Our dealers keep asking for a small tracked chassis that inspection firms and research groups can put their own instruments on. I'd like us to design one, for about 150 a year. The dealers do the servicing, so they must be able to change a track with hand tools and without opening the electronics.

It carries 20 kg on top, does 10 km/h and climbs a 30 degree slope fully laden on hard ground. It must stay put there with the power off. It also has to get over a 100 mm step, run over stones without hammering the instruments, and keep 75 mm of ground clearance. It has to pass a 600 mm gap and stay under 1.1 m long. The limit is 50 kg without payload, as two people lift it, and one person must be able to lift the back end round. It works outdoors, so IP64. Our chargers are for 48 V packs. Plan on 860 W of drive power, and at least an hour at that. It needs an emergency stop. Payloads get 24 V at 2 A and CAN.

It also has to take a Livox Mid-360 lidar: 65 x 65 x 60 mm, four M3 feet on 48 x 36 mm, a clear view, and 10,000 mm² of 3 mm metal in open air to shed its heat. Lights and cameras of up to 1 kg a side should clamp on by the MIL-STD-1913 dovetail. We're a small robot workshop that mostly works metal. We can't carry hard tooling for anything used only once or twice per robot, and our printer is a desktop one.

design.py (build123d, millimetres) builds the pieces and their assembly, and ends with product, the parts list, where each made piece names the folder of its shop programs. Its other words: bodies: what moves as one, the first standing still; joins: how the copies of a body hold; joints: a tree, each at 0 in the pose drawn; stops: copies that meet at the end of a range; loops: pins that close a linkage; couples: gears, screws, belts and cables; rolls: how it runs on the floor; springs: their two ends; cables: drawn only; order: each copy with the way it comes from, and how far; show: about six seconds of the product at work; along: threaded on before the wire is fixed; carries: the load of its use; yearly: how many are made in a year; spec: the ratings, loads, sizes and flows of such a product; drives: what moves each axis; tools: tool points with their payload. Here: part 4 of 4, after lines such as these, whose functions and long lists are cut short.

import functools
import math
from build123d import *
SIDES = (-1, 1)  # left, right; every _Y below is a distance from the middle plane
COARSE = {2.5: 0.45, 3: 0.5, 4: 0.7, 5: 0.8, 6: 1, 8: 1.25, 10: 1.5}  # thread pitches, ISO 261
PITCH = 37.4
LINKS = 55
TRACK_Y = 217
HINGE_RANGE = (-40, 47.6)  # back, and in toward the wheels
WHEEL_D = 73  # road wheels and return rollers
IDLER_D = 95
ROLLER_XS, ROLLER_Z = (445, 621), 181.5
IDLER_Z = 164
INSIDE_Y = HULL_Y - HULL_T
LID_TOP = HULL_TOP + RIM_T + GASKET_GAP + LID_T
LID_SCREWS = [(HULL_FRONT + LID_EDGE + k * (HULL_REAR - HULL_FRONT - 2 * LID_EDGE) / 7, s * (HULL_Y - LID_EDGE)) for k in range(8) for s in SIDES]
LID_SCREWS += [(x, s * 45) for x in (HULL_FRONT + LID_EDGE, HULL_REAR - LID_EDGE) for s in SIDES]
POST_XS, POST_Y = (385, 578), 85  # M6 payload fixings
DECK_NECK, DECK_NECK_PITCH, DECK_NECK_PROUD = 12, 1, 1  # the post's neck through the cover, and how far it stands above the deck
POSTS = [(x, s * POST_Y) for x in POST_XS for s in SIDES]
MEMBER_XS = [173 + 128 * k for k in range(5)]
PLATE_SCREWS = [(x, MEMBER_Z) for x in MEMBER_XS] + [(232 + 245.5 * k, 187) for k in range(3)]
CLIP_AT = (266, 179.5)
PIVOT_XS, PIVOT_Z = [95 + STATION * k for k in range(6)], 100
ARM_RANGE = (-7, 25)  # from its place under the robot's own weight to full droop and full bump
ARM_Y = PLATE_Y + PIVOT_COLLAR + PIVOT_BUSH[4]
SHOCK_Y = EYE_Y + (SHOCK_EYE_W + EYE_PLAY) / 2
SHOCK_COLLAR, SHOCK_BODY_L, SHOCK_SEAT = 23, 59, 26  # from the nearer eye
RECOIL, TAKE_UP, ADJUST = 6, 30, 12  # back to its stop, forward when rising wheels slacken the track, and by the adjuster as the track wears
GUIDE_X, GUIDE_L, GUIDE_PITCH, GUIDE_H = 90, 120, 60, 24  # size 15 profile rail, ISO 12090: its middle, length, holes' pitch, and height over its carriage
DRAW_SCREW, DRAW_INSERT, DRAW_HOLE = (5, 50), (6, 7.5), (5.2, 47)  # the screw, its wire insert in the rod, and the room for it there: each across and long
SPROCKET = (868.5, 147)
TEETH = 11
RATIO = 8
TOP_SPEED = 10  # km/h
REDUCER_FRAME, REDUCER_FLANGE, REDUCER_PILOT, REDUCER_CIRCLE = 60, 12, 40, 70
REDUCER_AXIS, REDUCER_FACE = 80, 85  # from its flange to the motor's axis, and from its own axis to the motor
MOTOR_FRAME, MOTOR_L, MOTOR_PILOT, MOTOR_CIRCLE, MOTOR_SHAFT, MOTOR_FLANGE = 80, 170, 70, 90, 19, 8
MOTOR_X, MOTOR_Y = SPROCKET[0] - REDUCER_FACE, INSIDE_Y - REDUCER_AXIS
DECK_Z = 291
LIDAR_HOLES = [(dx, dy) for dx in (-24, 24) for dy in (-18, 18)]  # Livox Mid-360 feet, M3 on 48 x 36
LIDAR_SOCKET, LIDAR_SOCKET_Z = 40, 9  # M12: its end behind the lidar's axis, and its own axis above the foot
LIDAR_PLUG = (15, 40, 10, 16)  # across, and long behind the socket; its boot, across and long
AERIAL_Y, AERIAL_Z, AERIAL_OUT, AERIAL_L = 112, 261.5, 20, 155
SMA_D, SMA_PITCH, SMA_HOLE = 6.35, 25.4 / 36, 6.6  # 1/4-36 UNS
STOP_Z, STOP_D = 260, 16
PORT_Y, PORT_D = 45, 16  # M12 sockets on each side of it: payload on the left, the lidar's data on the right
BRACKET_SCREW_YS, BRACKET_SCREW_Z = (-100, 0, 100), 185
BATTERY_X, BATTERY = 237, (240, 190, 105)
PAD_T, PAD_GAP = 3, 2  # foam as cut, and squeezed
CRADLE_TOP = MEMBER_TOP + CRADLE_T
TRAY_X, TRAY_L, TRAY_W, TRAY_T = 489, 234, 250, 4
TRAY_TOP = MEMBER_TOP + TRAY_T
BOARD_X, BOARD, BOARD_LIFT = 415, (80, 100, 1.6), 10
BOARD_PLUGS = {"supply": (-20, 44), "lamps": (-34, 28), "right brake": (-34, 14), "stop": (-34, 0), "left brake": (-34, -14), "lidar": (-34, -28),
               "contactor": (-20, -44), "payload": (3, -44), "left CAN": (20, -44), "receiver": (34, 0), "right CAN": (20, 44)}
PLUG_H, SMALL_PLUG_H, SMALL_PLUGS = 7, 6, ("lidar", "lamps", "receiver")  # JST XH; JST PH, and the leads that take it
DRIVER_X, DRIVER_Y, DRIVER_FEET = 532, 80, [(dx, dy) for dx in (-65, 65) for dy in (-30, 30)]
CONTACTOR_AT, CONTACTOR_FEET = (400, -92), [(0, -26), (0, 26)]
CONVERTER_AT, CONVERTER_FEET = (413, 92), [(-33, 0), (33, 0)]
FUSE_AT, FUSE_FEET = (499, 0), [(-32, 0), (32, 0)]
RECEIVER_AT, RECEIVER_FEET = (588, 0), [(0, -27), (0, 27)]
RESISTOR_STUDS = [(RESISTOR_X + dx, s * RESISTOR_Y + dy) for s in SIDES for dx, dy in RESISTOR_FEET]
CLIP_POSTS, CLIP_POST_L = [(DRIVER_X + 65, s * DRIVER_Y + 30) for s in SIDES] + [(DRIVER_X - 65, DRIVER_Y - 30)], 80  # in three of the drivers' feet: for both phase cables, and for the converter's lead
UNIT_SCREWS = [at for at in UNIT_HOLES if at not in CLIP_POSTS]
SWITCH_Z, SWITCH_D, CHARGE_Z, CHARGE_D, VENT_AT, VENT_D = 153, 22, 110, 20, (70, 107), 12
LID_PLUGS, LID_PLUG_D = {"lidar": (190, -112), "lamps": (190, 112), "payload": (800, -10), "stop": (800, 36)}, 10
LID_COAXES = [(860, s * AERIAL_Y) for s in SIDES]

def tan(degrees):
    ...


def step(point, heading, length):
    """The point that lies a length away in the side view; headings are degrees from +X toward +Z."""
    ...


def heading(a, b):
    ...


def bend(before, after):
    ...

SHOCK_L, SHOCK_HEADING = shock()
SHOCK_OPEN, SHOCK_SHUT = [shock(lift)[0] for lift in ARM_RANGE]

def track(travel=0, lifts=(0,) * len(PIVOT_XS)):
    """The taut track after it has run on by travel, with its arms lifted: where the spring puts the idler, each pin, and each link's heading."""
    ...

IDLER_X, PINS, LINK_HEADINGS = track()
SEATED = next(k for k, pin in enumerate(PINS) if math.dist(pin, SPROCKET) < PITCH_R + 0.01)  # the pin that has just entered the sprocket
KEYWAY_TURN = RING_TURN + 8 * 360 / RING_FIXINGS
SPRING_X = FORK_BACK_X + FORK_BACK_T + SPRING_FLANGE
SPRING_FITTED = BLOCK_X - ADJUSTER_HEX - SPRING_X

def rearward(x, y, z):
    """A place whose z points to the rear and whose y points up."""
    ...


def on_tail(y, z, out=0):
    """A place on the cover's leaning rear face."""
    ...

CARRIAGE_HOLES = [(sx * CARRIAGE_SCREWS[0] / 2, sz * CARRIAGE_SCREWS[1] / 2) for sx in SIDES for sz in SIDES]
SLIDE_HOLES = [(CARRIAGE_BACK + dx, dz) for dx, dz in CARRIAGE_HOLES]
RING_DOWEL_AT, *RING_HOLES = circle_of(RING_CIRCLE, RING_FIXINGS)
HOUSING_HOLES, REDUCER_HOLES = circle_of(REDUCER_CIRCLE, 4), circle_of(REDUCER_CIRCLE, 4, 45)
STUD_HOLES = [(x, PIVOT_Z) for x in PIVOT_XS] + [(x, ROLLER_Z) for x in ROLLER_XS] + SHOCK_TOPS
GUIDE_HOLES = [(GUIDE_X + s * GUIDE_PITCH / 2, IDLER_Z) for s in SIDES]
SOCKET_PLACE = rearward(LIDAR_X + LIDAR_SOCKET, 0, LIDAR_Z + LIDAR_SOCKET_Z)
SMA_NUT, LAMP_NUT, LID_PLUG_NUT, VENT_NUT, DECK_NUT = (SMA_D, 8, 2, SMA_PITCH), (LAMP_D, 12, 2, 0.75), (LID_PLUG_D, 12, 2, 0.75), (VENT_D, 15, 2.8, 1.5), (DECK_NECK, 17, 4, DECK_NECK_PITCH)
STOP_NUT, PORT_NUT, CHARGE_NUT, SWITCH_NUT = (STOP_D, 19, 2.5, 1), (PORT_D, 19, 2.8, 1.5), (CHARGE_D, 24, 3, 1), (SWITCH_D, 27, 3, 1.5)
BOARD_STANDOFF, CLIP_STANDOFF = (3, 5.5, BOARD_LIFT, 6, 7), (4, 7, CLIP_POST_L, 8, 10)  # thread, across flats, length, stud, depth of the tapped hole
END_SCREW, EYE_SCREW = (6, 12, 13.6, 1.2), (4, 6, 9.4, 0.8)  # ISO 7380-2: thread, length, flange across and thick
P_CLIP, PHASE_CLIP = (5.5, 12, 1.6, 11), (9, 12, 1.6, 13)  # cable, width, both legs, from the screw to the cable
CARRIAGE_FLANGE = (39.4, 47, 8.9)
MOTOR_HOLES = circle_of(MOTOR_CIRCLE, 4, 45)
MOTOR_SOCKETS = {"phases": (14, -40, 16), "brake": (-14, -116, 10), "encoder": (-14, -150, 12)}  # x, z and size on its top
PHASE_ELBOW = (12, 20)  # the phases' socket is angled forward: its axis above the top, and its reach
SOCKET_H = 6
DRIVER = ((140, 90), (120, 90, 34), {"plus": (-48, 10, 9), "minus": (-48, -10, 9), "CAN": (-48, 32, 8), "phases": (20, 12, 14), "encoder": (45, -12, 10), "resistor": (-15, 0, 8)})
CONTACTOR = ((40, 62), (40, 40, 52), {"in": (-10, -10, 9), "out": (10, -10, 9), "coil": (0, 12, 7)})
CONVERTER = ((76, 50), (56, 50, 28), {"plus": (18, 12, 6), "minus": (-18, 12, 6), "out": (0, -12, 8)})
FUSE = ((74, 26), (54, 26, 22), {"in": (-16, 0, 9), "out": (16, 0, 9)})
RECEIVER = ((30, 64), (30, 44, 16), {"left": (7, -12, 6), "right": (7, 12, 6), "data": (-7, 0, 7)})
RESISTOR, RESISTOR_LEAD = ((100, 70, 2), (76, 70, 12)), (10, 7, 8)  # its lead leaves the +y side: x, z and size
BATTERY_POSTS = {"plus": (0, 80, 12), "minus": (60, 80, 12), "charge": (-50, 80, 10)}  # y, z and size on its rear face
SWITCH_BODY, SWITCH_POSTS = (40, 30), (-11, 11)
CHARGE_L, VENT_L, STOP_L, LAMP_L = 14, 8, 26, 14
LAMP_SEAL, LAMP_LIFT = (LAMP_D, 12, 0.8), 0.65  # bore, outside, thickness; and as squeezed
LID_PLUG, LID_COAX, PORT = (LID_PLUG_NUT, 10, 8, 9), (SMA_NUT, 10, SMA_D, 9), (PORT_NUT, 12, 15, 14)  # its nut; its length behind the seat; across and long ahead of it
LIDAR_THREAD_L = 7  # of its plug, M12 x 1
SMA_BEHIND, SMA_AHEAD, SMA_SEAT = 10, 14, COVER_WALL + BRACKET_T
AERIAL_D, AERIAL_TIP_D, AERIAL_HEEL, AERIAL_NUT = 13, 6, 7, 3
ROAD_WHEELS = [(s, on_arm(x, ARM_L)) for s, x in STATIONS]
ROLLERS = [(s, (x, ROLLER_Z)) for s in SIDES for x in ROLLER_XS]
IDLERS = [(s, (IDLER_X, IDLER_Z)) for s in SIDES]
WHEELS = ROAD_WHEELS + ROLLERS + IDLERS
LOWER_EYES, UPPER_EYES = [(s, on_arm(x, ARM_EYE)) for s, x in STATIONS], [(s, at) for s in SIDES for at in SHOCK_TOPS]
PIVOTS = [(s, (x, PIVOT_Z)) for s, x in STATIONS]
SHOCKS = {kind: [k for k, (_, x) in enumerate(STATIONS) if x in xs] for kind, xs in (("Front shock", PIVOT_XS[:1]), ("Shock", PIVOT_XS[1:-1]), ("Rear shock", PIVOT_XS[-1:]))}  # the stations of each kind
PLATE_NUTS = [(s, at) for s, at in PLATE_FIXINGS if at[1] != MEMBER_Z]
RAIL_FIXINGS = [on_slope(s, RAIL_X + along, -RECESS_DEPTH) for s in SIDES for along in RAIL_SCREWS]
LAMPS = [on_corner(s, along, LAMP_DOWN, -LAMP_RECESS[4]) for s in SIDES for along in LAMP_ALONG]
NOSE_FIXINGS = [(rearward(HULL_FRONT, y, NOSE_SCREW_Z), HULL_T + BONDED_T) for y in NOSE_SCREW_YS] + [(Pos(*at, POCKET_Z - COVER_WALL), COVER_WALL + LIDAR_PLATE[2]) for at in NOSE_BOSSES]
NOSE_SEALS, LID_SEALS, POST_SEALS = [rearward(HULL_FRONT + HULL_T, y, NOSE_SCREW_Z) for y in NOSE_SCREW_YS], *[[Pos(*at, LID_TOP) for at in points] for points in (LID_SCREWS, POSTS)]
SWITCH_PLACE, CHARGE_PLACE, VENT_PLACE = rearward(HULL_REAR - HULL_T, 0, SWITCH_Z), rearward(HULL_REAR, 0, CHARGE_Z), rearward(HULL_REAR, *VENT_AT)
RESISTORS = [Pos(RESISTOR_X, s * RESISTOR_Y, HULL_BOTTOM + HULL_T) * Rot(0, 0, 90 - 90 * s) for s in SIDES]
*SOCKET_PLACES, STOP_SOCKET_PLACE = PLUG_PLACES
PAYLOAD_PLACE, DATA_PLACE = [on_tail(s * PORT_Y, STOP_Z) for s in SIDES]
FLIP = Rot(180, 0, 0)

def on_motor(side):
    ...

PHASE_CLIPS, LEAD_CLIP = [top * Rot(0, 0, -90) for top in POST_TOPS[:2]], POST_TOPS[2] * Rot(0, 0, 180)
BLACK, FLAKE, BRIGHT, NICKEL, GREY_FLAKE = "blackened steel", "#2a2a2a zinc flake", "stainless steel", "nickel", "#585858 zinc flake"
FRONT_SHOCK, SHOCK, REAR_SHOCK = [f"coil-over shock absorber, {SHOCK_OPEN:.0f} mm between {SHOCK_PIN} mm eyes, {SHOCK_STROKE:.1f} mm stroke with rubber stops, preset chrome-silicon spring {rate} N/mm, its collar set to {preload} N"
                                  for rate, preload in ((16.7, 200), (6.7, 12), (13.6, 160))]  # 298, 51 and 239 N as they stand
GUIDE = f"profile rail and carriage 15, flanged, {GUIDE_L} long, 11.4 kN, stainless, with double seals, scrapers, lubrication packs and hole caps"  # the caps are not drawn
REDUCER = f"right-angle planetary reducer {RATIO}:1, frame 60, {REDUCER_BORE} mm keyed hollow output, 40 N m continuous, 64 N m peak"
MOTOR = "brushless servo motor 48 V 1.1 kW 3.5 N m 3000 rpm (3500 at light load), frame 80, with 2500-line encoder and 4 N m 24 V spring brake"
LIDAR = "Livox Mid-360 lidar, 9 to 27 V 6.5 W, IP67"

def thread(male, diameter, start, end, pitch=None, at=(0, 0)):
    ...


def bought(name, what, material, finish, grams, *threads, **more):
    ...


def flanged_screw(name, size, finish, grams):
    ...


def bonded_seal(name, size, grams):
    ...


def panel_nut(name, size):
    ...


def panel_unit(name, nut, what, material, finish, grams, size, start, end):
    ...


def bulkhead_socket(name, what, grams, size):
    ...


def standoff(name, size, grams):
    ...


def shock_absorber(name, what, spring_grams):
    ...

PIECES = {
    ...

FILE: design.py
    **flanged_screw("Pivot screw", END_SCREW, "#484848 zinc flake", 4.5), **flanged_screw("Wheel screw", END_SCREW, FLAKE, 4.5), **flanged_screw("Roller screw", END_SCREW, "zinc steel", 4.5), **flanged_screw("Eye screw", EYE_SCREW, "zinc steel", 1.3),
    **bought("Draw screw", "socket cap screw M5 x 50, 12.9, threaded to the head", "alloy steel 12.9", FLAKE, 8.5, thread(True, DRAW_SCREW[0], 0, -DRAW_SCREW[1])),
    **bought("Draw insert", "screw-locking wire thread insert M5 x 7.5, DIN 8140 B, stainless", "stainless steel 304", BRIGHT, 0.5, *[thread(male, diameter, 0, DRAW_INSERT[1], COARSE[DRAW_SCREW[0]]) for male, diameter in ((True, DRAW_INSERT[0]), (False, DRAW_SCREW[0]))]),
    **bought("Stud spacer", "round spacer 10.5 x 17 x 4, hardened steel", "steel C45", FLAKE, 4.4),
    **bought("Adjuster lock screw", "set screw M8 x 12 with nylon tip", "steel", FLAKE, 3.3, thread(True, 8, 0, -12)),
    **bought("Clinch nut", "blind self-clinching nut M5, closed end, for an 8 mm hole", "steel", "zinc steel", 2.4, thread(False, 5, -1.4, 5.7)),
    **bought("Pivot bush", "flanged plain bush 12 x 14 x 9, flange 20, plastic", "filled pa6 with solid lubricant", "dark grey plastic", 0.8), **bought("Pivot cap", "large washer ISO7094 M6, 22 x 2", "steel", GREY_FLAKE, 5.4),
    **bought("Guide rail", GUIDE, "stainless steel 420", BRIGHT, 174), **bought("Guide carriage", GUIDE, "stainless steel 420", BRIGHT, 180, *[thread(False, 5, GUIDE_H, GUIDE_H - CARRIAGE_FLANGE[2], at=at) for at in CARRIAGE_HOLES]),
    **bought("Rod bush", "wrapped plain bush 10 x 12 x 10, PTFE-lined", "steel", "zinc steel", 2.5),
    **bought("Idler shim", "shim ring 10 x 13 x 1, steel", "steel", BLACK, 0.4),
    **bought("Housing circlip", "bore circlip DIN 472 42 x 1.75, groove 44.5 x 1.85", "spring steel", BLACK, 5.4), **bought("Hub circlip", "bore circlip DIN 472 20 x 1, groove 21 x 1.1", "spring steel", BLACK, 0.9),
    **bought("Shaft seal", "rotary shaft seal 25 x 42 x 7, type AS, nbr", "rubber", "black rubber", 13),
    **bought("Reducer key", "parallel key DIN6885 A 6 x 6 x 45, steel C45", "steel C45", "steel", 12.3), **bought("Hub key", "square-ended parallel key DIN6885 B 6 x 6 x 25, steel C45", "steel C45", "steel", 7),
    **standoff("Board standoff", BOARD_STANDOFF, 2), **standoff("Clip standoff", CLIP_STANDOFF, 26), **panel_nut("Deck nut", DECK_NUT),
    **bought("Lamp seal", "flat sealing washer 10 x 12 x 0.8, EPDM", "rubber EPDM", "black rubber", 0.05),
    **bonded_seal("Screw seal", 4, 0.11), **bonded_seal("Post seal", 6, 0.32), **bought("Gasket spacer", "round spacer 6.4 x 10 x 2, anodised aluminium", "aluminium", "aluminium", 0.25),
    **bought("Cable clip", "cushioned cable clamp for a 5.5 mm cable, 12 wide", "steel", "zinc steel", 4), **bought("Phase clip", "cushioned cable clamp for a 9 mm cable, 12 wide", "steel", "zinc steel", 6),
    **shock_absorber("Front shock", FRONT_SHOCK, 41), **shock_absorber("Shock", SHOCK, 12), **shock_absorber("Rear shock", REAR_SHOCK, 36),
    **bought("Reducer housing", REDUCER, "aluminium", "aluminium", 1150, *[thread(False, 5, 0, -REDUCER_FLANGE, at=at) for at in REDUCER_HOLES],
             *[{"male": False, "d": 5, "pitch": COARSE[5], "from": [REDUCER_FACE, y, z - REDUCER_AXIS], "to": [REDUCER_FACE - REDUCER_FLANGE, y, z - REDUCER_AXIS]} for y, z in MOTOR_HOLES]),
    **bought("Reducer output", REDUCER, "steel", "steel", 350), **bought("Reducer input", REDUCER, "steel", "steel", 200),
    **bought("Motor housing", MOTOR, "aluminium", "black paint", 750), **bought("Motor stator", MOTOR, "steel", "copper", 1000), **bought("Motor rotor", MOTOR, "steel", "steel", 800),
    **bought("Motor brake", MOTOR, "steel", "zinc steel", 400), **bought("Motor encoder", MOTOR, "PC", "black plastic", 50),
    **bought("Battery", "lithium-ion battery pack 48 V 30 Ah, with protection board and thermistor, 60 A (120 A peak), fused charging port", "ABS", "#24508c plastic", 7000),
    **bought("Motor driver", "CAN servo driver 48 V, 25 A, 50 A peak, regenerative, with brake chopper and fault-protected CAN port", "aluminium", "black paint", 400),
    **bought("Brake resistor", "aluminium-housed brake resistor 2.7 ohm, 1.1 kW for 3 s, with thermal switch", "aluminium", "aluminium", 170),
    **bought("Contactor", "sealed DC contactor 48 V 100 A with precharge, 24 V coil", "PBT", "black plastic", 190),
    **bought("Converter", "DC-DC converter 48 V to 24 V 5 A, with input fuse", "aluminium", "aluminium", 180),
    **bought("Fuse", "bolt-down fuse 58 V 60 A in covered holder", "PBT", "black plastic", 45),
    **bought("Receiver", "radio control receiver 2.4 GHz, 5 V, S.BUS, two aerial sockets", "ABS", "black plastic", 30),
    # Switch, sockets, couplers, vent and button each seat on the seal that comes with them, which is not drawn
    **panel_unit("Main switch", "Switch nut", "battery isolator switch 48 V 100 A, IP67, M22", "PA6-GF30", "red plastic", 110, SWITCH_NUT, 0, 10),
    **panel_unit("Charge socket", "Charge socket nut", "20 mm panel socket with cap, 2 pins, 60 V 10 A, IP67", "brass", "nickel", 30, CHARGE_NUT, 0, -CHARGE_L),
    **panel_unit("Vent", "Vent nut", "membrane vent plug M12 x 1.5, IP67", "PA6", "black plastic", 3, VENT_NUT, 0, -VENT_L),
    **panel_unit("Emergency stop button", "Stop button nut", "emergency stop button 16 mm, 30 mm head, twist release, 1 NC, IP65", "PBT", "red plastic", 20, STOP_NUT, 0, -STOP_L),
    **panel_unit("Lamp", "Lamp nut", "panel lamp 10 mm, white LED, 24 V DC 0.5 W, IP67", "brass", "black paint", 5, LAMP_NUT, 0, -LAMP_L),
    **panel_unit("Aerial socket", "Aerial socket nut", "SMA bulkhead socket, 1/4-36, with O-ring", "brass", "black paint", 4, SMA_NUT, 0, SMA_AHEAD),
    **bulkhead_socket("Coax coupler", "SMA bulkhead coupler, socket to socket, 1/4-36, with O-ring", 5, LID_COAX),
    **bulkhead_socket("Lid socket", "M8 bulkhead coupler, keyed, 4 pins, 30 V 3 A, IP67", 9, LID_PLUG),
    **bought("Stop socket", "M8 bulkhead coupler, keyed, 3 pins, 30 V 3 A, IP67", "brass", NICKEL, 9, thread(True, LID_PLUG_D, 0, -LID_PLUG[1], LID_PLUG_NUT[3])),
    **bulkhead_socket("Payload socket", "circular connector M12 A, 5 pins, panel, with cap, 60 V, 4 A, IP67", 18, PORT),
    **bulkhead_socket("Data socket", "circular connector M12 D, 4 pins, panel, with cap, 100BASE-TX, IP67", 18, PORT),
    **bought("Aerial", "right-angle whip antenna 2.4 GHz 5 dBi, SMA", "TPU", "black plastic", 18, thread(False, SMA_D, AERIAL_NUT, SMA_AHEAD - SMA_SEAT, SMA_PITCH)),
    **bought("Lidar base", LIDAR, "aluminium", "aluminium", 225, *[thread(False, 3, 0, 7, at=at) for at in LIDAR_HOLES],
             {"male": False, "d": 12, "pitch": 1, "from": [LIDAR_SOCKET, 0, LIDAR_SOCKET_Z], "to": [LIDAR_SOCKET - LIDAR_THREAD_L - 1, 0, LIDAR_SOCKET_Z]}), **bought("Lidar window", LIDAR, "PC", "#33363a plastic", 40),
    **bought("Lidar plug", "moulded cable plug M12 A, 12 pins, straight, IP67, on the lidar's split lead for power and Ethernet", "TPU", "black plastic", 14, thread(True, 12, 0, -LIDAR_THREAD_L, 1)),
    **bought("Lidar grommet", "push-in rubber grommet for an 18 mm hole, 18 x 11, 3 mm panel", "rubber EPDM", "black rubber", 1.5, flexible=True),
}


# What moves, and what holds

SIDE_NAMES = ("left", "right")
ACROSS, UPWARD, AHEAD, ASTERN = [0, -1, 0], [0, 0, 1], [-1, 0, 0], [1, 0, 0]
BODIES, JOINTS, JOINS, STOPS, LOOPS, SPRINGS, COUPLES, DRIVES = {"hull": ["Hull floor-1"]}, [], [], [], [], [], [], []


def copies(names, group=0, each=1):
    """Names of the copies that belong to one group, such as a side or a wheel, where every group has the same number."""
    return [f"{name}-{group * each + k + 1}" for name in names.split(", ") for k in range(each)]


def point(side, at, y):
    return [at[0], side * y, at[1]]


def joint(name, kind, on, moving, at, axis=ACROSS, **more):
    BODIES[name] = moving
    JOINTS.append({"name": name, "type": kind, "on": on, "moves": name, "at": at, "axis": axis, **more})


def join(how, first, second):
    JOINS.extend([a, b, how] for a, b in zip(first * len(second) if len(first) == 1 else first, second))


def wheel_discs(k):
    idler = k - len(ROAD_WHEELS + ROLLERS)
    return copies("Wheel disc", k, 2) if idler < 0 else copies("Idler disc", idler, 2)


def wheel_core(k):
    return copies("Wheel bearing inner ring", k, 2) + copies("Bearing spacer", k)


def shock_parts(k, *parts):
    return [f"{kind} {part}-{stations.index(k) + 1}" for kind, stations in SHOCKS.items() if k in stations for part in parts]


def link_name(j, k):
    return f"{SIDE_NAMES[j]} link {k % LINKS + 1}"


ARMS = [f"{side} arm {k + 1}" for side in SIDE_NAMES for k in range(len(PIVOT_XS))]
TENSIONERS = [f"{side} tensioner" for side in SIDE_NAMES]
WHEEL_NAMES = [name.replace("arm", "road wheel") for name in ARMS] + [f"{side} roller {k + 1}" for side in SIDE_NAMES for k in range(len(ROLLER_XS))] + [f"{side} idler" for side in SIDE_NAMES]
SHOCK_WAY = point(1, step((0, 0), SHOCK_HEADING, 1), 0)
BUMP = ARM_RANGE[1]
LEVEL = (0,) * len(PIVOT_XS)


@functools.cache
def posed(j, travel, lifts):
    """One side's arms, tensioner, sprocket and links, with the track taut."""
    idler_x, _, ways = track(travel, lifts)
    turned_by = [bend(before, after) for before, after in zip(LINK_HEADINGS, ways)]
    return {**dict(zip(ARMS[j * len(lifts):], lifts)), TENSIONERS[j]: idler_x - IDLER_X, f"{SIDE_NAMES[j]} sprocket": turned_by[SEATED],
            **{link_name(j, k): bend(turned_by[k - 1], turned_by[k]) for k in range(LINKS) if k != SEATED}}


for k, arm in enumerate(ARMS):
    (side, lower), upper, rod, body = LOWER_EYES[k], UPPER_EYES[k][1], arm.replace("arm", "shock eye"), arm.replace("arm", "shock")
    # Below 0 the wheel presses the track down into a hollow of the ground
    joint(arm, "hinge", "hull", copies("Arm, Wheel axle, Wheel screw, Eye pin, Eye screw", k) + copies("Pivot bush", k, 2) + wheel_core(k), point(*PIVOTS[k], ARM_Y), range=list(ARM_RANGE), holds_by="load")
    joint(rod, "hinge", arm, shock_parts(k, "rod", "spring"), point(side, lower, SHOCK_Y))
    joint(body, "slide", rod, shock_parts(k, "body"), point(side, upper, SHOCK_Y), SHOCK_WAY, range=[SHOCK_SHUT - SHOCK_L, SHOCK_OPEN - SHOCK_L])
    join("press", copies("Arm", k), copies("Pivot bush", k, 2))
    LOOPS.append({"between": [body, "hull"], "at": point(side, upper, SHOCK_Y), "axis": ACROSS})
    STOPS += [{"joint": arm, "at": end, "between": shock_parts(k, "rod", "body")} for end in ARM_RANGE]
    SPRINGS.append({"copy": shock_parts(k, "spring")[0], "from": [rod, point(side, step(lower, SHOCK_HEADING, SHOCK_SEAT), SHOCK_Y)], "to": [body, point(side, step(upper, SHOCK_HEADING, -SHOCK_COLLAR), SHOCK_Y)]})

for j, (side, name) in enumerate(zip(SIDES, SIDE_NAMES)):
    fork = copies("Fork back, Idler axle, Idler slide, Guide carriage, Tension rod, Rod nut, Draw insert, Draw screw, Spring seat", j) + copies("Fork cheek, Idler shim, Axle set screw", j, 2) + copies("Fork screw, Slide screw", j, 4) + wheel_core(len(WHEELS) - 2 + j)
    raised = dict(posed(j, 0, (BUMP,) * len(PIVOT_XS)))  # with all wheels up, a new track stops it; one that has swollen or worn lets it on to its draw screw's head, at TAKE_UP
    joint(TENSIONERS[j], "slide", "hull", fork, point(*IDLERS[j], TRACK_Y), ASTERN, range=[raised.pop(TENSIONERS[j]), RECOIL], after=raised)
    join("press", copies("Adjuster", j), copies("Rod bush", j))
    STOPS.append({"joint": TENSIONERS[j], "at": RECOIL, "between": copies("Tension rod, Adjuster", j)})
    SPRINGS.append({"copy": f"Tension spring-{j + 1}", "from": [TENSIONERS[j], [SPRING_X, side * TRACK_Y, IDLER_Z]], "to": ["hull", [SPRING_X + SPRING_FITTED, side * TRACK_Y, IDLER_Z]]})

    sprocket, rotor, seated = f"{name} sprocket", f"{name} rotor", f"{name} driven pin"
    turning = copies("Drive shaft, Reducer output, Reducer key, Hub key, Seal sleeve, Sprocket hub, Sprocket drum, Hub circlip, Hub washer, Hub screw with thread lock", j)
    turning += copies("Drive bearing inner ring, Sprocket ring, Ring dowel", j, 2) + copies("Ring screw", j, 2 * len(RING_HOLES))
    joint(sprocket, "hinge", "hull", turning, point(side, SPROCKET, TRACK_Y))
    joint(rotor, "hinge", "hull", copies("Motor rotor, Reducer input", j), list(on_motor(side).position), ASTERN)
    join("press", copies("Drive shaft", j), copies("Drive bearing inner ring", j, 2))
    join("press", copies("Drive housing", j), copies("Shaft seal", j))
    join("press", copies("Sprocket drum", j), copies("Sprocket hub", j) + copies("Ring dowel", j, 2))
    join("snap", copies("Drive housing, Sprocket hub", j), copies("Housing circlip, Hub circlip", j))
    COUPLES.append({"follows": rotor, "drive": sprocket, "ratio": side * RATIO, "between": copies("Reducer input, Reducer output", j), "unit": True})
    DRIVES.append({"joint": sprocket, "by": copies("Motor stator, Motor rotor", j), "rated": 26, "peak": 52, "speed": round(TOP_SPEED * 1e6 / 3600 / (TEETH * PITCH) * 360), "brake": True})

    pin_at = lambda k: point(side, PINS[k % LINKS], TRACK_Y)
    joint(seated, "hinge", sprocket, copies("Track pin, Pin nut", j * LINKS + SEATED), pin_at(SEATED), after={sprocket: 0})
    joint(link_name(j, SEATED), "hinge", seated, copies("Track link, Track pad", j * LINKS + SEATED), pin_at(SEATED), after={sprocket: 0})
    for k in range(SEATED + 1, SEATED + LINKS):
        bent = bend(LINK_HEADINGS[(k - 1) % LINKS], LINK_HEADINGS[k % LINKS])
        joint(link_name(j, k), "hinge", link_name(j, k - 1), copies("Track link, Track pad, Track pin, Pin nut", j * LINKS + k % LINKS), pin_at(k), range=[end - bent for end in HINGE_RANGE], limp=True)
    join("glue", copies("Track link", j, LINKS), copies("Track pad", j, LINKS))
    LOOPS += [{"between": [link_name(j, SEATED - 1), seated], "at": pin_at(SEATED), "axis": ACROSS},
              {"between": [sprocket, link_name(j, SEATED + 1)], "type": "slot", "along": point(1, step((0, 0), heading(SPROCKET, PINS[SEATED + 1]), 1), 0), "at": pin_at(SEATED + 1), "axis": ACROSS}]

for k, (name, carrier) in enumerate(zip(WHEEL_NAMES, ARMS + ["hull"] * len(ROLLERS) + TENSIONERS)):
    cups = copies("Bearing cup", k, 2)
    joint(name, "hinge", carrier, wheel_discs(k) + cups + copies("Wheel bearing outer ring", k, 2) + copies("Hub sleeve", k), point(*WHEELS[k], TRACK_Y))
    join("press", wheel_discs(k), cups)
    join("press", cups, copies("Wheel bearing outer ring", k, 2))
    join("press", copies("Hub sleeve", k), cups)

for wall in copies("Hull wall", each=2):
    join("weld", [wall], copies("Hull floor, Hull rim") + copies("Cross member", each=len(MEMBER_XS)))
join("weld", copies("Hull floor"), copies("Hull rim"))
join("glue", copies("Hull wall", each=2), copies("Side plate", each=2))
join("press", copies("Hull floor"), copies("Clinch nut", each=len(BRACKET_SCREW_YS)) + copies("Clinch stud", each=len(RESISTOR_STUDS)))  # clinched: the sheet flows into their knurls
join("press", copies("Nose"), copies("Nose insert", each=len(NOSE_FIXINGS)))  # knurled, and set in hot
join("glue", copies("Battery cradle"), copies("Battery pad", each=2))
join("snap", copies("Cover"), copies("Lidar grommet"))


# Order of assembly
# Every stud and screw through the tub's sides and floor, and each seal sleeve on its shaft, is set in sealant. All other threads in metal that have no lock nut or patch,
# the pin nuts, axles and eye pins among them, take medium thread lock; but the screws through plastic take a nylon patch, and the adjusters and draw screws grease


def put(what, way=None, travel=40):
    return {"put": what, **({"from": list(way), "travel": travel} if way else {})}


def group(name, steps, way=None, travel=40, path=None):
    """Built on the bench, then put in as one."""
    return [{"group": name, "steps": steps}, {"put": [f"@{name}"], "path": path} if path else put([f"@{name}"], way, travel)]


def normal(place, way=1):
    return [round(way * v, 6) for v in Plane(place).z_dir]


def wheel_steps(k, out, back):
    """A cup is pressed into each disc, both cups onto the sleeve, and the bearings into them round the spacer."""
    bearing, cups = lambda n: copies("Wheel bearing outer ring, Wheel bearing inner ring", 2 * k + n), copies("Bearing cup", k, 2)
    return [put(wheel_discs(k)[:1]), put(cups[:1], back), put(copies("Hub sleeve", k), out), *group(f"{WHEEL_NAMES[k]} half", [put(wheel_discs(k)[1:]), put(cups[1:], out)], out),
            put(bearing(0), back), put(copies("Bearing spacer", k), out), put(bearing(1), out)]


def side_steps(j):
    side, name, stations = SIDES[j], SIDE_NAMES[j], len(PIVOT_XS)
    out, back = [0, side, 0], [0, -side, 0]
    one = lambda names, each=1: copies(names, j, each)
    inside = lambda what, off, along: {"put": what, "path": [[0, -side * off, 0], [along, 0, 0], [0, 0, 200]]}  # down through a bay of the rim
    rollers, idler = range(len(ARMS) + 2 * j, len(ARMS) + 2 * j + 2), len(WHEELS) - 2 + j
    steps = [put(one("Side plate"), out), put(one("Plate screw", len(PLATE_SCREWS)) + one("Clip screw"), out), inside(one("Plate nut", len(PLATE_NUTS) // 2) + one("Cable clip"), 45, 20), inside(one("Clip nut"), 45, 20),
             put(one("Pivot pin, Shock post", stations) + one("Roller axle", 2), out)]
    for studs in (one("Stud spacer", len(STUD_HOLES)), one("Stud nut", len(STUD_HOLES))):
        steps += [inside(studs[:-stations], 45, 20), inside(studs[-stations:], 45, -3)]
    for k in range(j * stations, (j + 1) * stations):
        steps += group(ARMS[k], [put(copies("Arm", k)), put(copies("Pivot bush", 2 * k), back), put(copies("Pivot bush", 2 * k + 1) + copies("Wheel axle, Eye pin", k), out)], out, 60)
        steps += [put(shock_parts(k, "body", "rod", "spring"), out)]
    steps += [put(one("Pivot cap", stations), out), put(one("Pivot screw, Eye screw", stations) + copies("Eye screw", j + 2, stations), out)]
    for k in [*range(j * stations, (j + 1) * stations), *rollers]:
        steps += group(WHEEL_NAMES[k], wheel_steps(k, out, back), out, 60)
    steps += [put(one("Wheel screw", stations) + one("Roller screw", 2), out)]

    steps += [put(one("Guide rail"), out), put(one("Guide screw", len(GUIDE_HOLES)), out), put(one("Guide carriage"), AHEAD, 130)]  # the carriage is slid on from its arbor
    steps += [*group(f"{name} slide", [put(one("Idler slide")), put(one("Idler axle"), back, 70)], out), put(one("Slide screw", len(SLIDE_HOLES)), out)]
    inner_cheek, outer_cheek = one("Fork cheek", 2)
    inner_shim, outer_shim = one("Idler shim", 2)
    steps += [put([inner_cheek], out, 70), put([inner_shim], out, 70), *group(WHEEL_NAMES[idler], wheel_steps(idler, out, back), out, 70), put([outer_shim], out)]  # the axle lines the fork up
    # The draw screw holds the spring in. Once the track is closed it is run out to its place by a long 4 mm key through the first roller's horn way
    steps += group(TENSIONERS[j], [
        put(one("Fork back")), put(one("Tension rod"), ASTERN), put(one("Rod nut"), AHEAD), put(one("Draw insert"), ASTERN), put(one("Spring seat"), ASTERN, 260), put(one("Tension spring"), ASTERN, 260),
        *group(f"{name} adjuster", [put(one("Adjuster")), put(one("Rod bush"), AHEAD), put(one("Tensioner block"), ASTERN, 60), put(one("Adjuster lock screw"), out)], ASTERN, 100), put(one("Draw screw"), ASTERN, 70)], out, 100)
    steps += [put([outer_cheek], out), put(one("Fork screw", 4), ASTERN, 20), put(one("Axle set screw", 2), AHEAD), inside(one("Block screw", 4), 45, -20)]

    steps += group(f"{name} gearmotor", [put(one("Reducer housing, Reducer output, Reducer input")), put(one("Motor housing, Motor stator, Motor rotor, Motor brake, Motor encoder"), AHEAD), put(one("Motor screw", 4), AHEAD, 200)],
                   path=[[0, -side * 26, 0], [-19.5, 0, 0], [0, 0, 200]])
    steps += [put(one("Reducer screw", 4), out)]  # made tight through the drive housing's notches, once that has centred the reducer
    bearing, keyway = lambda n: copies("Drive bearing outer ring, Drive bearing inner ring", 2 * j + n), point(1, step((0, 0), KEYWAY_TURN, 1), 0)
    steps += group(f"{name} drive", [
        put(one("Drive housing")), put(one("Housing O-ring"), back), *group(f"{name} shaft", [put(one("Drive shaft")), put(bearing(0), back, 60), put(bearing(1), out, 60)], out, 100),
        put(one("Housing circlip"), out, 60), put(one("Seal sleeve"), out, 60), put(one("Shaft seal"), out, 60), put(one("Reducer key, Hub key"), keyway)], out, 80)
    steps += [put(one("Housing screw", 4), out, 80)]
    steps += group(f"{name} sprocket", [
        put(one("Sprocket drum")), put(one("Sprocket hub"), back, 90), put(one("Hub circlip"), out, 60),
        *[put(what, way) for n, way in enumerate((out, back)) for what in (copies("Ring dowel", 2 * j + n), copies("Sprocket ring", 2 * j + n), copies("Ring screw", 2 * j + n, len(RING_HOLES)))]], out, 100)
    steps += [put(one("Hub washer"), out, 60), put(one("Hub screw with thread lock"), out, 60)]

    # The track is pinned on the bench, laid round the wheels, and closed by its first pin, which lies on the floor
    links = [put(copies(name, j * LINKS + k), point(1, step((0, 0), way - 90, 1), 0), 20) for k, way in enumerate(LINK_HEADINGS) for name in ("Track link", "Track pad")]
    pins, nuts = one("Track pin", LINKS), one("Pin nut", LINKS)
    steps += [{"group": f"{name} track", "steps": [*links, put(pins[1:], out, 120), put(nuts[1:], back, 20)]}, {"put": [f"@{name} track"], "in_place": "wound"}]
    return steps + [put(pins[:1], out, 120), put(nuts[:1], back, 20)]


TAIL_OUT, TAIL_IN, DOWNWARD = normal(on_tail(0, STOP_Z)), normal(on_tail(0, STOP_Z), -1), [0, 0, -1]
ORDER = [
    put(copies("Hull floor")), put(copies("Clinch nut", each=3), AHEAD), put(copies("Clinch stud", each=len(RESISTOR_STUDS)), DOWNWARD),
    put(copies("Hull wall"), ACROSS), put(copies("Cross member", each=len(MEMBER_XS)), UPWARD, 160), put(copies("Hull wall", 1), [0, 1, 0]), put(copies("Hull rim"), UPWARD),
    put(copies("Vent, Charge socket"), ASTERN), put(copies("Vent nut, Charge socket nut"), AHEAD),
    *group("nose", [put(copies("Nose")), put(copies("Nose insert", each=3), ASTERN), put(copies("Nose insert", each=5)[3:], UPWARD),
                    *[put(copies(name, k), normal(place, way), 16) for k, place in enumerate(LAMPS) for name, way in (("Lamp seal", 1), ("Lamp", 1), ("Lamp nut", -1))]], AHEAD),
    *[put(copies("Screw seal ring, Screw seal lip", len(LID_SEALS) + k), ASTERN) for k in range(len(NOSE_SEALS))], put(copies("Nose screw", each=3), ASTERN),
    *side_steps(0), *side_steps(1),
    {"put": copies("Main switch"), "path": [[-50, 0, 0], [0, 0, 200]]}, put(copies("Switch nut"), ASTERN),
    put(copies("Brake resistor", each=2), UPWARD, 160), put(copies("Resistor nut", each=len(RESISTOR_STUDS)), UPWARD, 160),
    *group("electrics", [put(copies("Tray")), put(copies("Motor driver", each=2) + copies("Contactor, Converter, Fuse, Receiver") + copies("Board standoff", each=4), UPWARD), put(copies("Unit screw with nylon patch", each=len(UNIT_SCREWS)), UPWARD),
                         put(copies("Clip standoff", each=len(CLIP_POSTS)), UPWARD), put(copies("Phase clip", each=2) + copies("Cable clip", 2), UPWARD), put(copies("Standoff screw with nylon patch", each=len(CLIP_POSTS)), UPWARD),
                         put(copies("Control board"), UPWARD), put(copies("Board screw with thread lock", each=4), UPWARD)], path=[[0, 0, 10], [BATTERY_X - TRAY_X, 0, 0], [0, 0, 200]]),
    put(copies("Tray screw with thread lock", each=4) + copies("Battery cradle"), UPWARD, 160), put(copies("Battery pad", each=2), UPWARD, 160),
    put(copies("Battery"), UPWARD, 160), put(copies("Battery strap", each=2), UPWARD, 160), put(copies("Strap screw with thread lock", each=4), UPWARD, 160),
    put(copies("Lid gasket"), UPWARD), put(copies("Gasket spacer", each=len(LID_SCREWS + POSTS)), UPWARD),
    *group("lid", [put(copies("Lid")), put(copies("Lid socket", each=len(SOCKET_PLACES)) + copies("Stop socket") + copies("Coax coupler", each=2), UPWARD), put(copies("Lid socket nut", each=len(LID_PLUGS)) + copies("Coax coupler nut", each=2), DOWNWARD)], UPWARD),
    put(copies("Screw seal ring, Screw seal lip", each=len(LID_SEALS)) + copies("Post seal ring, Post seal lip", each=len(POSTS)), UPWARD),
    put(copies("Lid screw", each=len(LID_SCREWS)) + copies("Payload post", each=len(POSTS)), UPWARD),
    *group("cover", [
        put(copies("Cover")), *[put(what, normal(RAIL_FIXINGS[2 * j], way)) for j in (0, 1) for what, way in ((copies("Rail", j), 1), (copies("Rail screw", j, 2), 1), (copies("Rail nut", j, 2), -1))],
        *group("lidar", [put(copies("Lidar plate")), put(copies("Lidar base, Lidar window"), UPWARD), put(copies("Lidar screw", each=4), DOWNWARD)], UPWARD),
        put(copies("Lidar plate screw", each=2), UPWARD), put(copies("Lidar plate nut", each=2), DOWNWARD),
        put(copies("Lidar plug"), ASTERN, 60), put(copies("Lidar grommet"), ASTERN, 20), put(copies("Tail bracket"), DOWNWARD, 100),
        put(copies("Handle, Emergency stop button, Payload socket, Data socket"), TAIL_OUT), put(copies("Handle screw with nylon patch, Aerial socket", each=2) + copies("Stop button nut, Payload socket nut, Data socket nut"), TAIL_IN, 30),
        put(copies("Aerial socket nut", each=2), TAIL_OUT), put(copies("Aerial", each=2), TAIL_OUT)], UPWARD, 120),
    put(copies("Deck nut", each=len(POSTS)) + copies("Nose screw", each=5)[3:], UPWARD, 80), put(copies("Bracket screw", each=3), ASTERN),
]



SHOW_RUN = 3 * PITCH


def driving(travel, lifts=LEVEL, seconds=1 / 12):
    """Every joint's value after the robot has driven ahead by travel."""
    rolling = {name: math.degrees(2 * travel / (IDLER_D if "idler" in name else WHEEL_D)) for name in WHEEL_NAMES}
    return {"move": {"roll": -travel, **rolling, **posed(0, travel, lifts), **posed(1, travel, lifts)}, "seconds": seconds, "steady": True}


def end_bump(station):
    return [driving(SHOW_RUN, tuple(BUMP * k / 5 * (n == station) for n in range(len(PIVOT_XS)))) for k in (1, 2, 3, 4, 5, 4, 3, 2, 1, 0)]


def bump(station):
    return {"move": {arm: BUMP * (k % len(PIVOT_XS) == station) for k, arm in enumerate(ARMS)}, "seconds": 1 / 3}


FRAMES = [driving(k * SHOW_RUN / 12) for k in range(13)]
SHOW = [{"light": True, "seconds": 0.5}, *FRAMES[1:], *end_bump(0), *[bump(k) for k in (1, 2, 3, 4, None)], *end_bump(len(PIVOT_XS) - 1), *FRAMES[-2::-1]]


# Cables; their lugs, ties and small plugs are left out


def cable(diameter, colour, *corners):
    """Runs straight from corner to corner, and bends at a little over three diameters."""
    corners = [Vector(corner) for corner in corners]
    ways = [(b - a).normalized() for a, b in zip(corners, corners[1:])]
    through = [(corners[0], ways[0])]
    for corner, before, after in zip(corners[1:], ways, ways[1:]):
        back = 3.4 * diameter * tan(before.get_angle(after) / 2)
        through += [(corner - before * back, before), (corner + after * back, after)] if back > 0.3 else []
    return {"d": diameter, "finish": f"{colour} rubber", "through": [["hull", list(at), list(way)] for at, way in through + [(corners[-1], ways[-1])]]}


def terminal(at, sizes, name):
    x, y, _ = sizes[2][name]
    return (at[0] + x, at[1] + y, TRAY_TOP + sizes[1][2] + SOCKET_H)


def plug(name):
    return (BOARD_X + BOARD_PLUGS[name][0], BOARD_PLUGS[name][1], TRAY_TOP + BOARD_LIFT + BOARD[2] + (SMALL_PLUG_H if name in SMALL_PLUGS else PLUG_H))


def rising(at, z):
    return [at, (*at[:2], z)]


def arch(start, z, end, *past):
    return [*rising(start, z), *[(x, y, z) for x, y in past], *rising(end, z)[::-1]]


def into(place, depth, lead):
    """The last run onto a part's rear end."""
    return [(place * Pos(0, 0, -depth - length)).position for length in (lead, 0)]


def to_battery(name, lead):
    y, z, _ = BATTERY_POSTS[name]
    return into(rearward(BATTERY_X, y, CRADLE_TOP + PAD_GAP + z) * FLIP, BATTERY[0] / 2 + SOCKET_H, lead)


def to_switch(post):
    return into(SWITCH_PLACE * Pos(SWITCH_POSTS[post], 0), SWITCH_BODY[1] + SOCKET_H, 100)


def to_motor(side, name):
    x, z, _ = MOTOR_SOCKETS[name]
    high, reach = PHASE_ELBOW if name == "phases" else (SOCKET_H, 0)
    return (MOTOR_X + z - reach, side * MOTOR_Y + x, SPROCKET[1] + MOTOR_FRAME / 2 + high)


def clipped(start, place, size, lead):
    """Up from a terminal to a clip's height, and straight through the clip."""
    diameter, _, legs, reach = size
    through = [(place * Pos(reach, y, diameter / 2 + legs)).position for y in (-lead, lead)]
    return [*rising(start, through[0].Z), *sorted(through, key=lambda at: (at - Vector(start)).length)]


def lid_ends(at, size):
    """The lower and the upper end of a socket in the lid."""
    return (*at, LID_TOP - size[1]), (*at, LID_TOP + size[3])


UNDER_LID, OVER_LID = [{name: lid_ends(at, LID_PLUG)[end] for name, at in LID_PLUGS.items()} for end in (0, 1)]


def along_wall(side, name):
    """From the board round the battery, through the clip, and in a loop to the lid."""
    y, z, (x_up, y_up) = side * (INSIDE_Y - P_CLIP[2] - P_CLIP[0] / 2), CLIP_AT[1] - P_CLIP[3], LID_PLUGS[name]
    return [*rising(plug(name), z), (368, side * 125, z), (310, y, z), (225, y, z), (120, side * 130, z), (120, y_up, 130), (x_up, y_up, 130), UNDER_LID[name]]


def from_lidar(y, lead):
    return [(SOCKET_PLACE * Pos(y, 0, LIDAR_PLUG[1] + length)).position for length in (0, lead)]


def looped(start, z, y, end):
    """From the lid forward, across, and back to the tail."""
    return [*rising(start, z), (700, start[1], z), (700, y, z), (850, y, z), *end]


POST_Z = CRADLE_TOP + PAD_GAP + BATTERY_POSTS["plus"][1]
FUSE_IN, FUSE_OUT = [terminal(FUSE_AT, FUSE, name) for name in ("in", "out")]
LIVE, SWITCHED, COIL = [terminal(CONTACTOR_AT, CONTACTOR, name) for name in ("in", "out", "coil")]
DRIVERS = {side: {name: terminal((DRIVER_X, side * DRIVER_Y), DRIVER, name) for name in DRIVER[2]} for side in SIDES}
CONVERTER_FEED = clipped(LIVE, LEAD_CLIP, P_CLIP, 15)
LAMP_ENDS = [into(place, LAMP_L - LAMP_LIFT, 9) for place in LAMPS]

# 48 V, 60 A from the battery: fuse, main switch, contactor, and 6 mm2 to each driver (25 A, 50 A peak), which feeds its motor's phases and reads its encoder.
# When the pack is full or cut off, each driver's chopper holds the rail under 57 V by its brake resistor (21 A), which sheds its heat into the floor;
# the resistor's thermal switch, in the same lead, stops the robot on its brakes.
# 54.6 V, 10 A from the charger: the socket, straight to the pack's fused charging port.
# 24 V, 5 A from the converter, behind the main switch: the board, which switches both brakes (0.5 A each), the contactor's coil (0.2 A) and the lamps (0.1 A),
# and feeds the lidar (0.3 A) and, by a fuse of its own, the payload socket (2 A).
# 5 V and 3.3 V, 0.5 A from the board: its controller, the receiver with its two aerials, and the CAN line to both drivers and to the payload socket, by which a computer drives the robot.
# The lidar's Ethernet goes to the data socket, for that computer. The drivers report the pack's voltage on CAN, and the lamps flash when it is low.
# The stop button lies in the 24 V feed of the contactor's coil and of the brakes: pressed, it cuts the drives and lets the brakes close.
# Plugs at the board are alike only where their pins are. JST XH: brakes and contactor 2 ways, CAN 3, payload 4, stop button 5; JST PH: lidar 2, lamps 3, receiver 4; JST VH: supply.
# At the lid, the stop button's coupler and plugs have 3 pins and the other three have 4, so that no other lead can close the stop's loop.
CABLES = [
    cable(6, "red", *rising(FUSE_IN, POST_Z), to_battery("plus", 0)[1]),
    cable(6, "red", *rising(FUSE_OUT, 175), (640, 0, 175), *to_switch(1)),
    cable(6, "red", *rising(LIVE, 200), (450, -20, 200), (640, -20, 200), *to_switch(0)),
    cable(6, "red", *arch(SWITCHED, 191, DRIVERS[-1]["plus"])),
    cable(6, "red", *arch(SWITCHED, 209, DRIVERS[1]["plus"])),
    cable(6, "black", *rising(DRIVERS[1]["minus"], POST_Z), *to_battery("minus", 40)),
    cable(6, "black", *rising(DRIVERS[-1]["minus"], 217), (450, 30, 217), *to_battery("minus", 30)),
    cable(P_CLIP[0], "red", *CONVERTER_FEED, *rising(terminal(CONVERTER_AT, CONVERTER, "plus"), CONVERTER_FEED[-1].Z)[::-1]),
    cable(3, "black", *rising(terminal(CONVERTER_AT, CONVERTER, "minus"), 175), *to_battery("minus", 18)),
    cable(5, "black", *into(CHARGE_PLACE, CHARGE_L, 0)[1:], (760, 0, CHARGE_Z), (640, -20, 176), (430, -25, 176), *to_battery("charge", 24)),
    cable(5, "black", *arch(terminal(CONVERTER_AT, CONVERTER, "out"), 163, plug("supply"))),
    cable(4, "black", *arch(COIL, 183, plug("contactor"))),
    cable(4, "black", *arch(terminal(RECEIVER_AT, RECEIVER, "data"), 152, plug("receiver"), (FUSE_AT[0], 22))),
    # Each lead through the lid is plugged in from both sides; the loops let cover and lid be raised to reach the plugs
    cable(5, "black", *rising(plug("stop"), 160), (470, 18, 160), (600, 22, 205), *rising(UNDER_LID["stop"], 205)[::-1]),
    cable(5, "black", *looped(OVER_LID["stop"], 270, 0, into(on_tail(0, STOP_Z), STOP_L, 18))),
    cable(5, "black", *rising(plug("payload"), 190), (570, 0, 190), *rising(UNDER_LID["payload"], 190)[::-1]),
    cable(5, "black", *looped(OVER_LID["payload"], 270, -PORT_Y, into(PAYLOAD_PLACE, PORT[1], 18))),
    cable(5.5, "black", *along_wall(-1, "lidar")),
    cable(4, "black", *rising(OVER_LID["lidar"], 267), (300, -100, 267), (300, -2.6, 267), *from_lidar(-2.6, 40)[::-1]),
    cable(5, "green", *from_lidar(2.6, 40), (330, 40, 278), (820, PORT_Y, 278), *into(DATA_PLACE, PORT[1], 30)),
    cable(5.5, "black", *along_wall(1, "lamps")),
    cable(4, "black", *rising(OVER_LID["lamps"], 268), (160, 105, 266), (88, 92, 253), *into(LAMPS[2], LAMP_L - LAMP_LIFT, 20)),
    cable(2.5, "black", *LAMP_ENDS[2][::-1], (66, 70, 245), (66, -70, 245), *LAMP_ENDS[0]),
    *[cable(2.5, "black", *LAMP_ENDS[k][::-1], *LAMP_ENDS[k + 1]) for k in (0, 2)],
]
for side, name, resistor, coupler, clip in zip(SIDES, SIDE_NAMES, RESISTORS, LID_COAXES, PHASE_CLIPS):
    under, over = lid_ends(coupler, LID_COAX)
    gland, beside = [tuple((resistor * Pos(RESISTOR_LEAD[0], RESISTOR[1][1] / 2 + SOCKET_H + lead, RESISTOR_LEAD[1])).position) for lead in (0, 18)]
    CABLES += [
        cable(PHASE_CLIP[0], "orange", *clipped(DRIVERS[side]["phases"], clip, PHASE_CLIP, 10), Vector(to_motor(side, "phases")) - Vector(15, 0, 0), to_motor(side, "phases")),
        cable(5, "green", *arch(DRIVERS[side]["encoder"], 212, to_motor(side, "encoder"))),
        cable(4, "black", *arch(plug(f"{name} brake"), 223, to_motor(side, "brake"), (620, side * 45))),
        cable(4, "purple", *arch(plug(f"{name} CAN"), 174, DRIVERS[side]["CAN"])),
        cable(5, "white", gland, *arch(beside, 170, DRIVERS[side]["resistor"])),
        cable(3.3, "black", *rising(terminal(RECEIVER_AT, RECEIVER, name), 215), (740, side * 22, 215), *rising(under, 215)[::-1]),
        cable(3.3, "black", *looped(over, 264, side * 70, into(on_tail(side * AERIAL_Y, AERIAL_Z), SMA_SEAT + SMA_BEHIND, 20))),
    ]

product = {
    "name": "Tracked robot chassis",
    "yearly": 150,
    "pieces": PIECES,
    "bodies": BODIES,
    "joins": JOINS,
    "joints": JOINTS,
    "stops": STOPS,
    "loops": LOOPS,
    "couples": COUPLES,
    "springs": SPRINGS,
    "drives": DRIVES,
    "rolls": {"along": ASTERN, "wheels": []},  # on its two tracks, which also steer it by their difference in speed
    "tools": [{"on": "Payload post-1", "at": [sum(POST_XS) / 2, 0, DECK_Z + DECK_NECK_PROUD], "payload_kg": 20}],  # midway between the four posts, which share it
    "carries": [{"on": copies("Payload post", each=len(POSTS)), "newtons": 200}],
    "cables": CABLES,
    "order": ORDER,
    "show": SHOW,
    "spec": {"size": [None, 546, None], "grams": 50000, "volts": 48, "watts": 860, "ip": 64, "use": "vehicle, outdoor"},
}
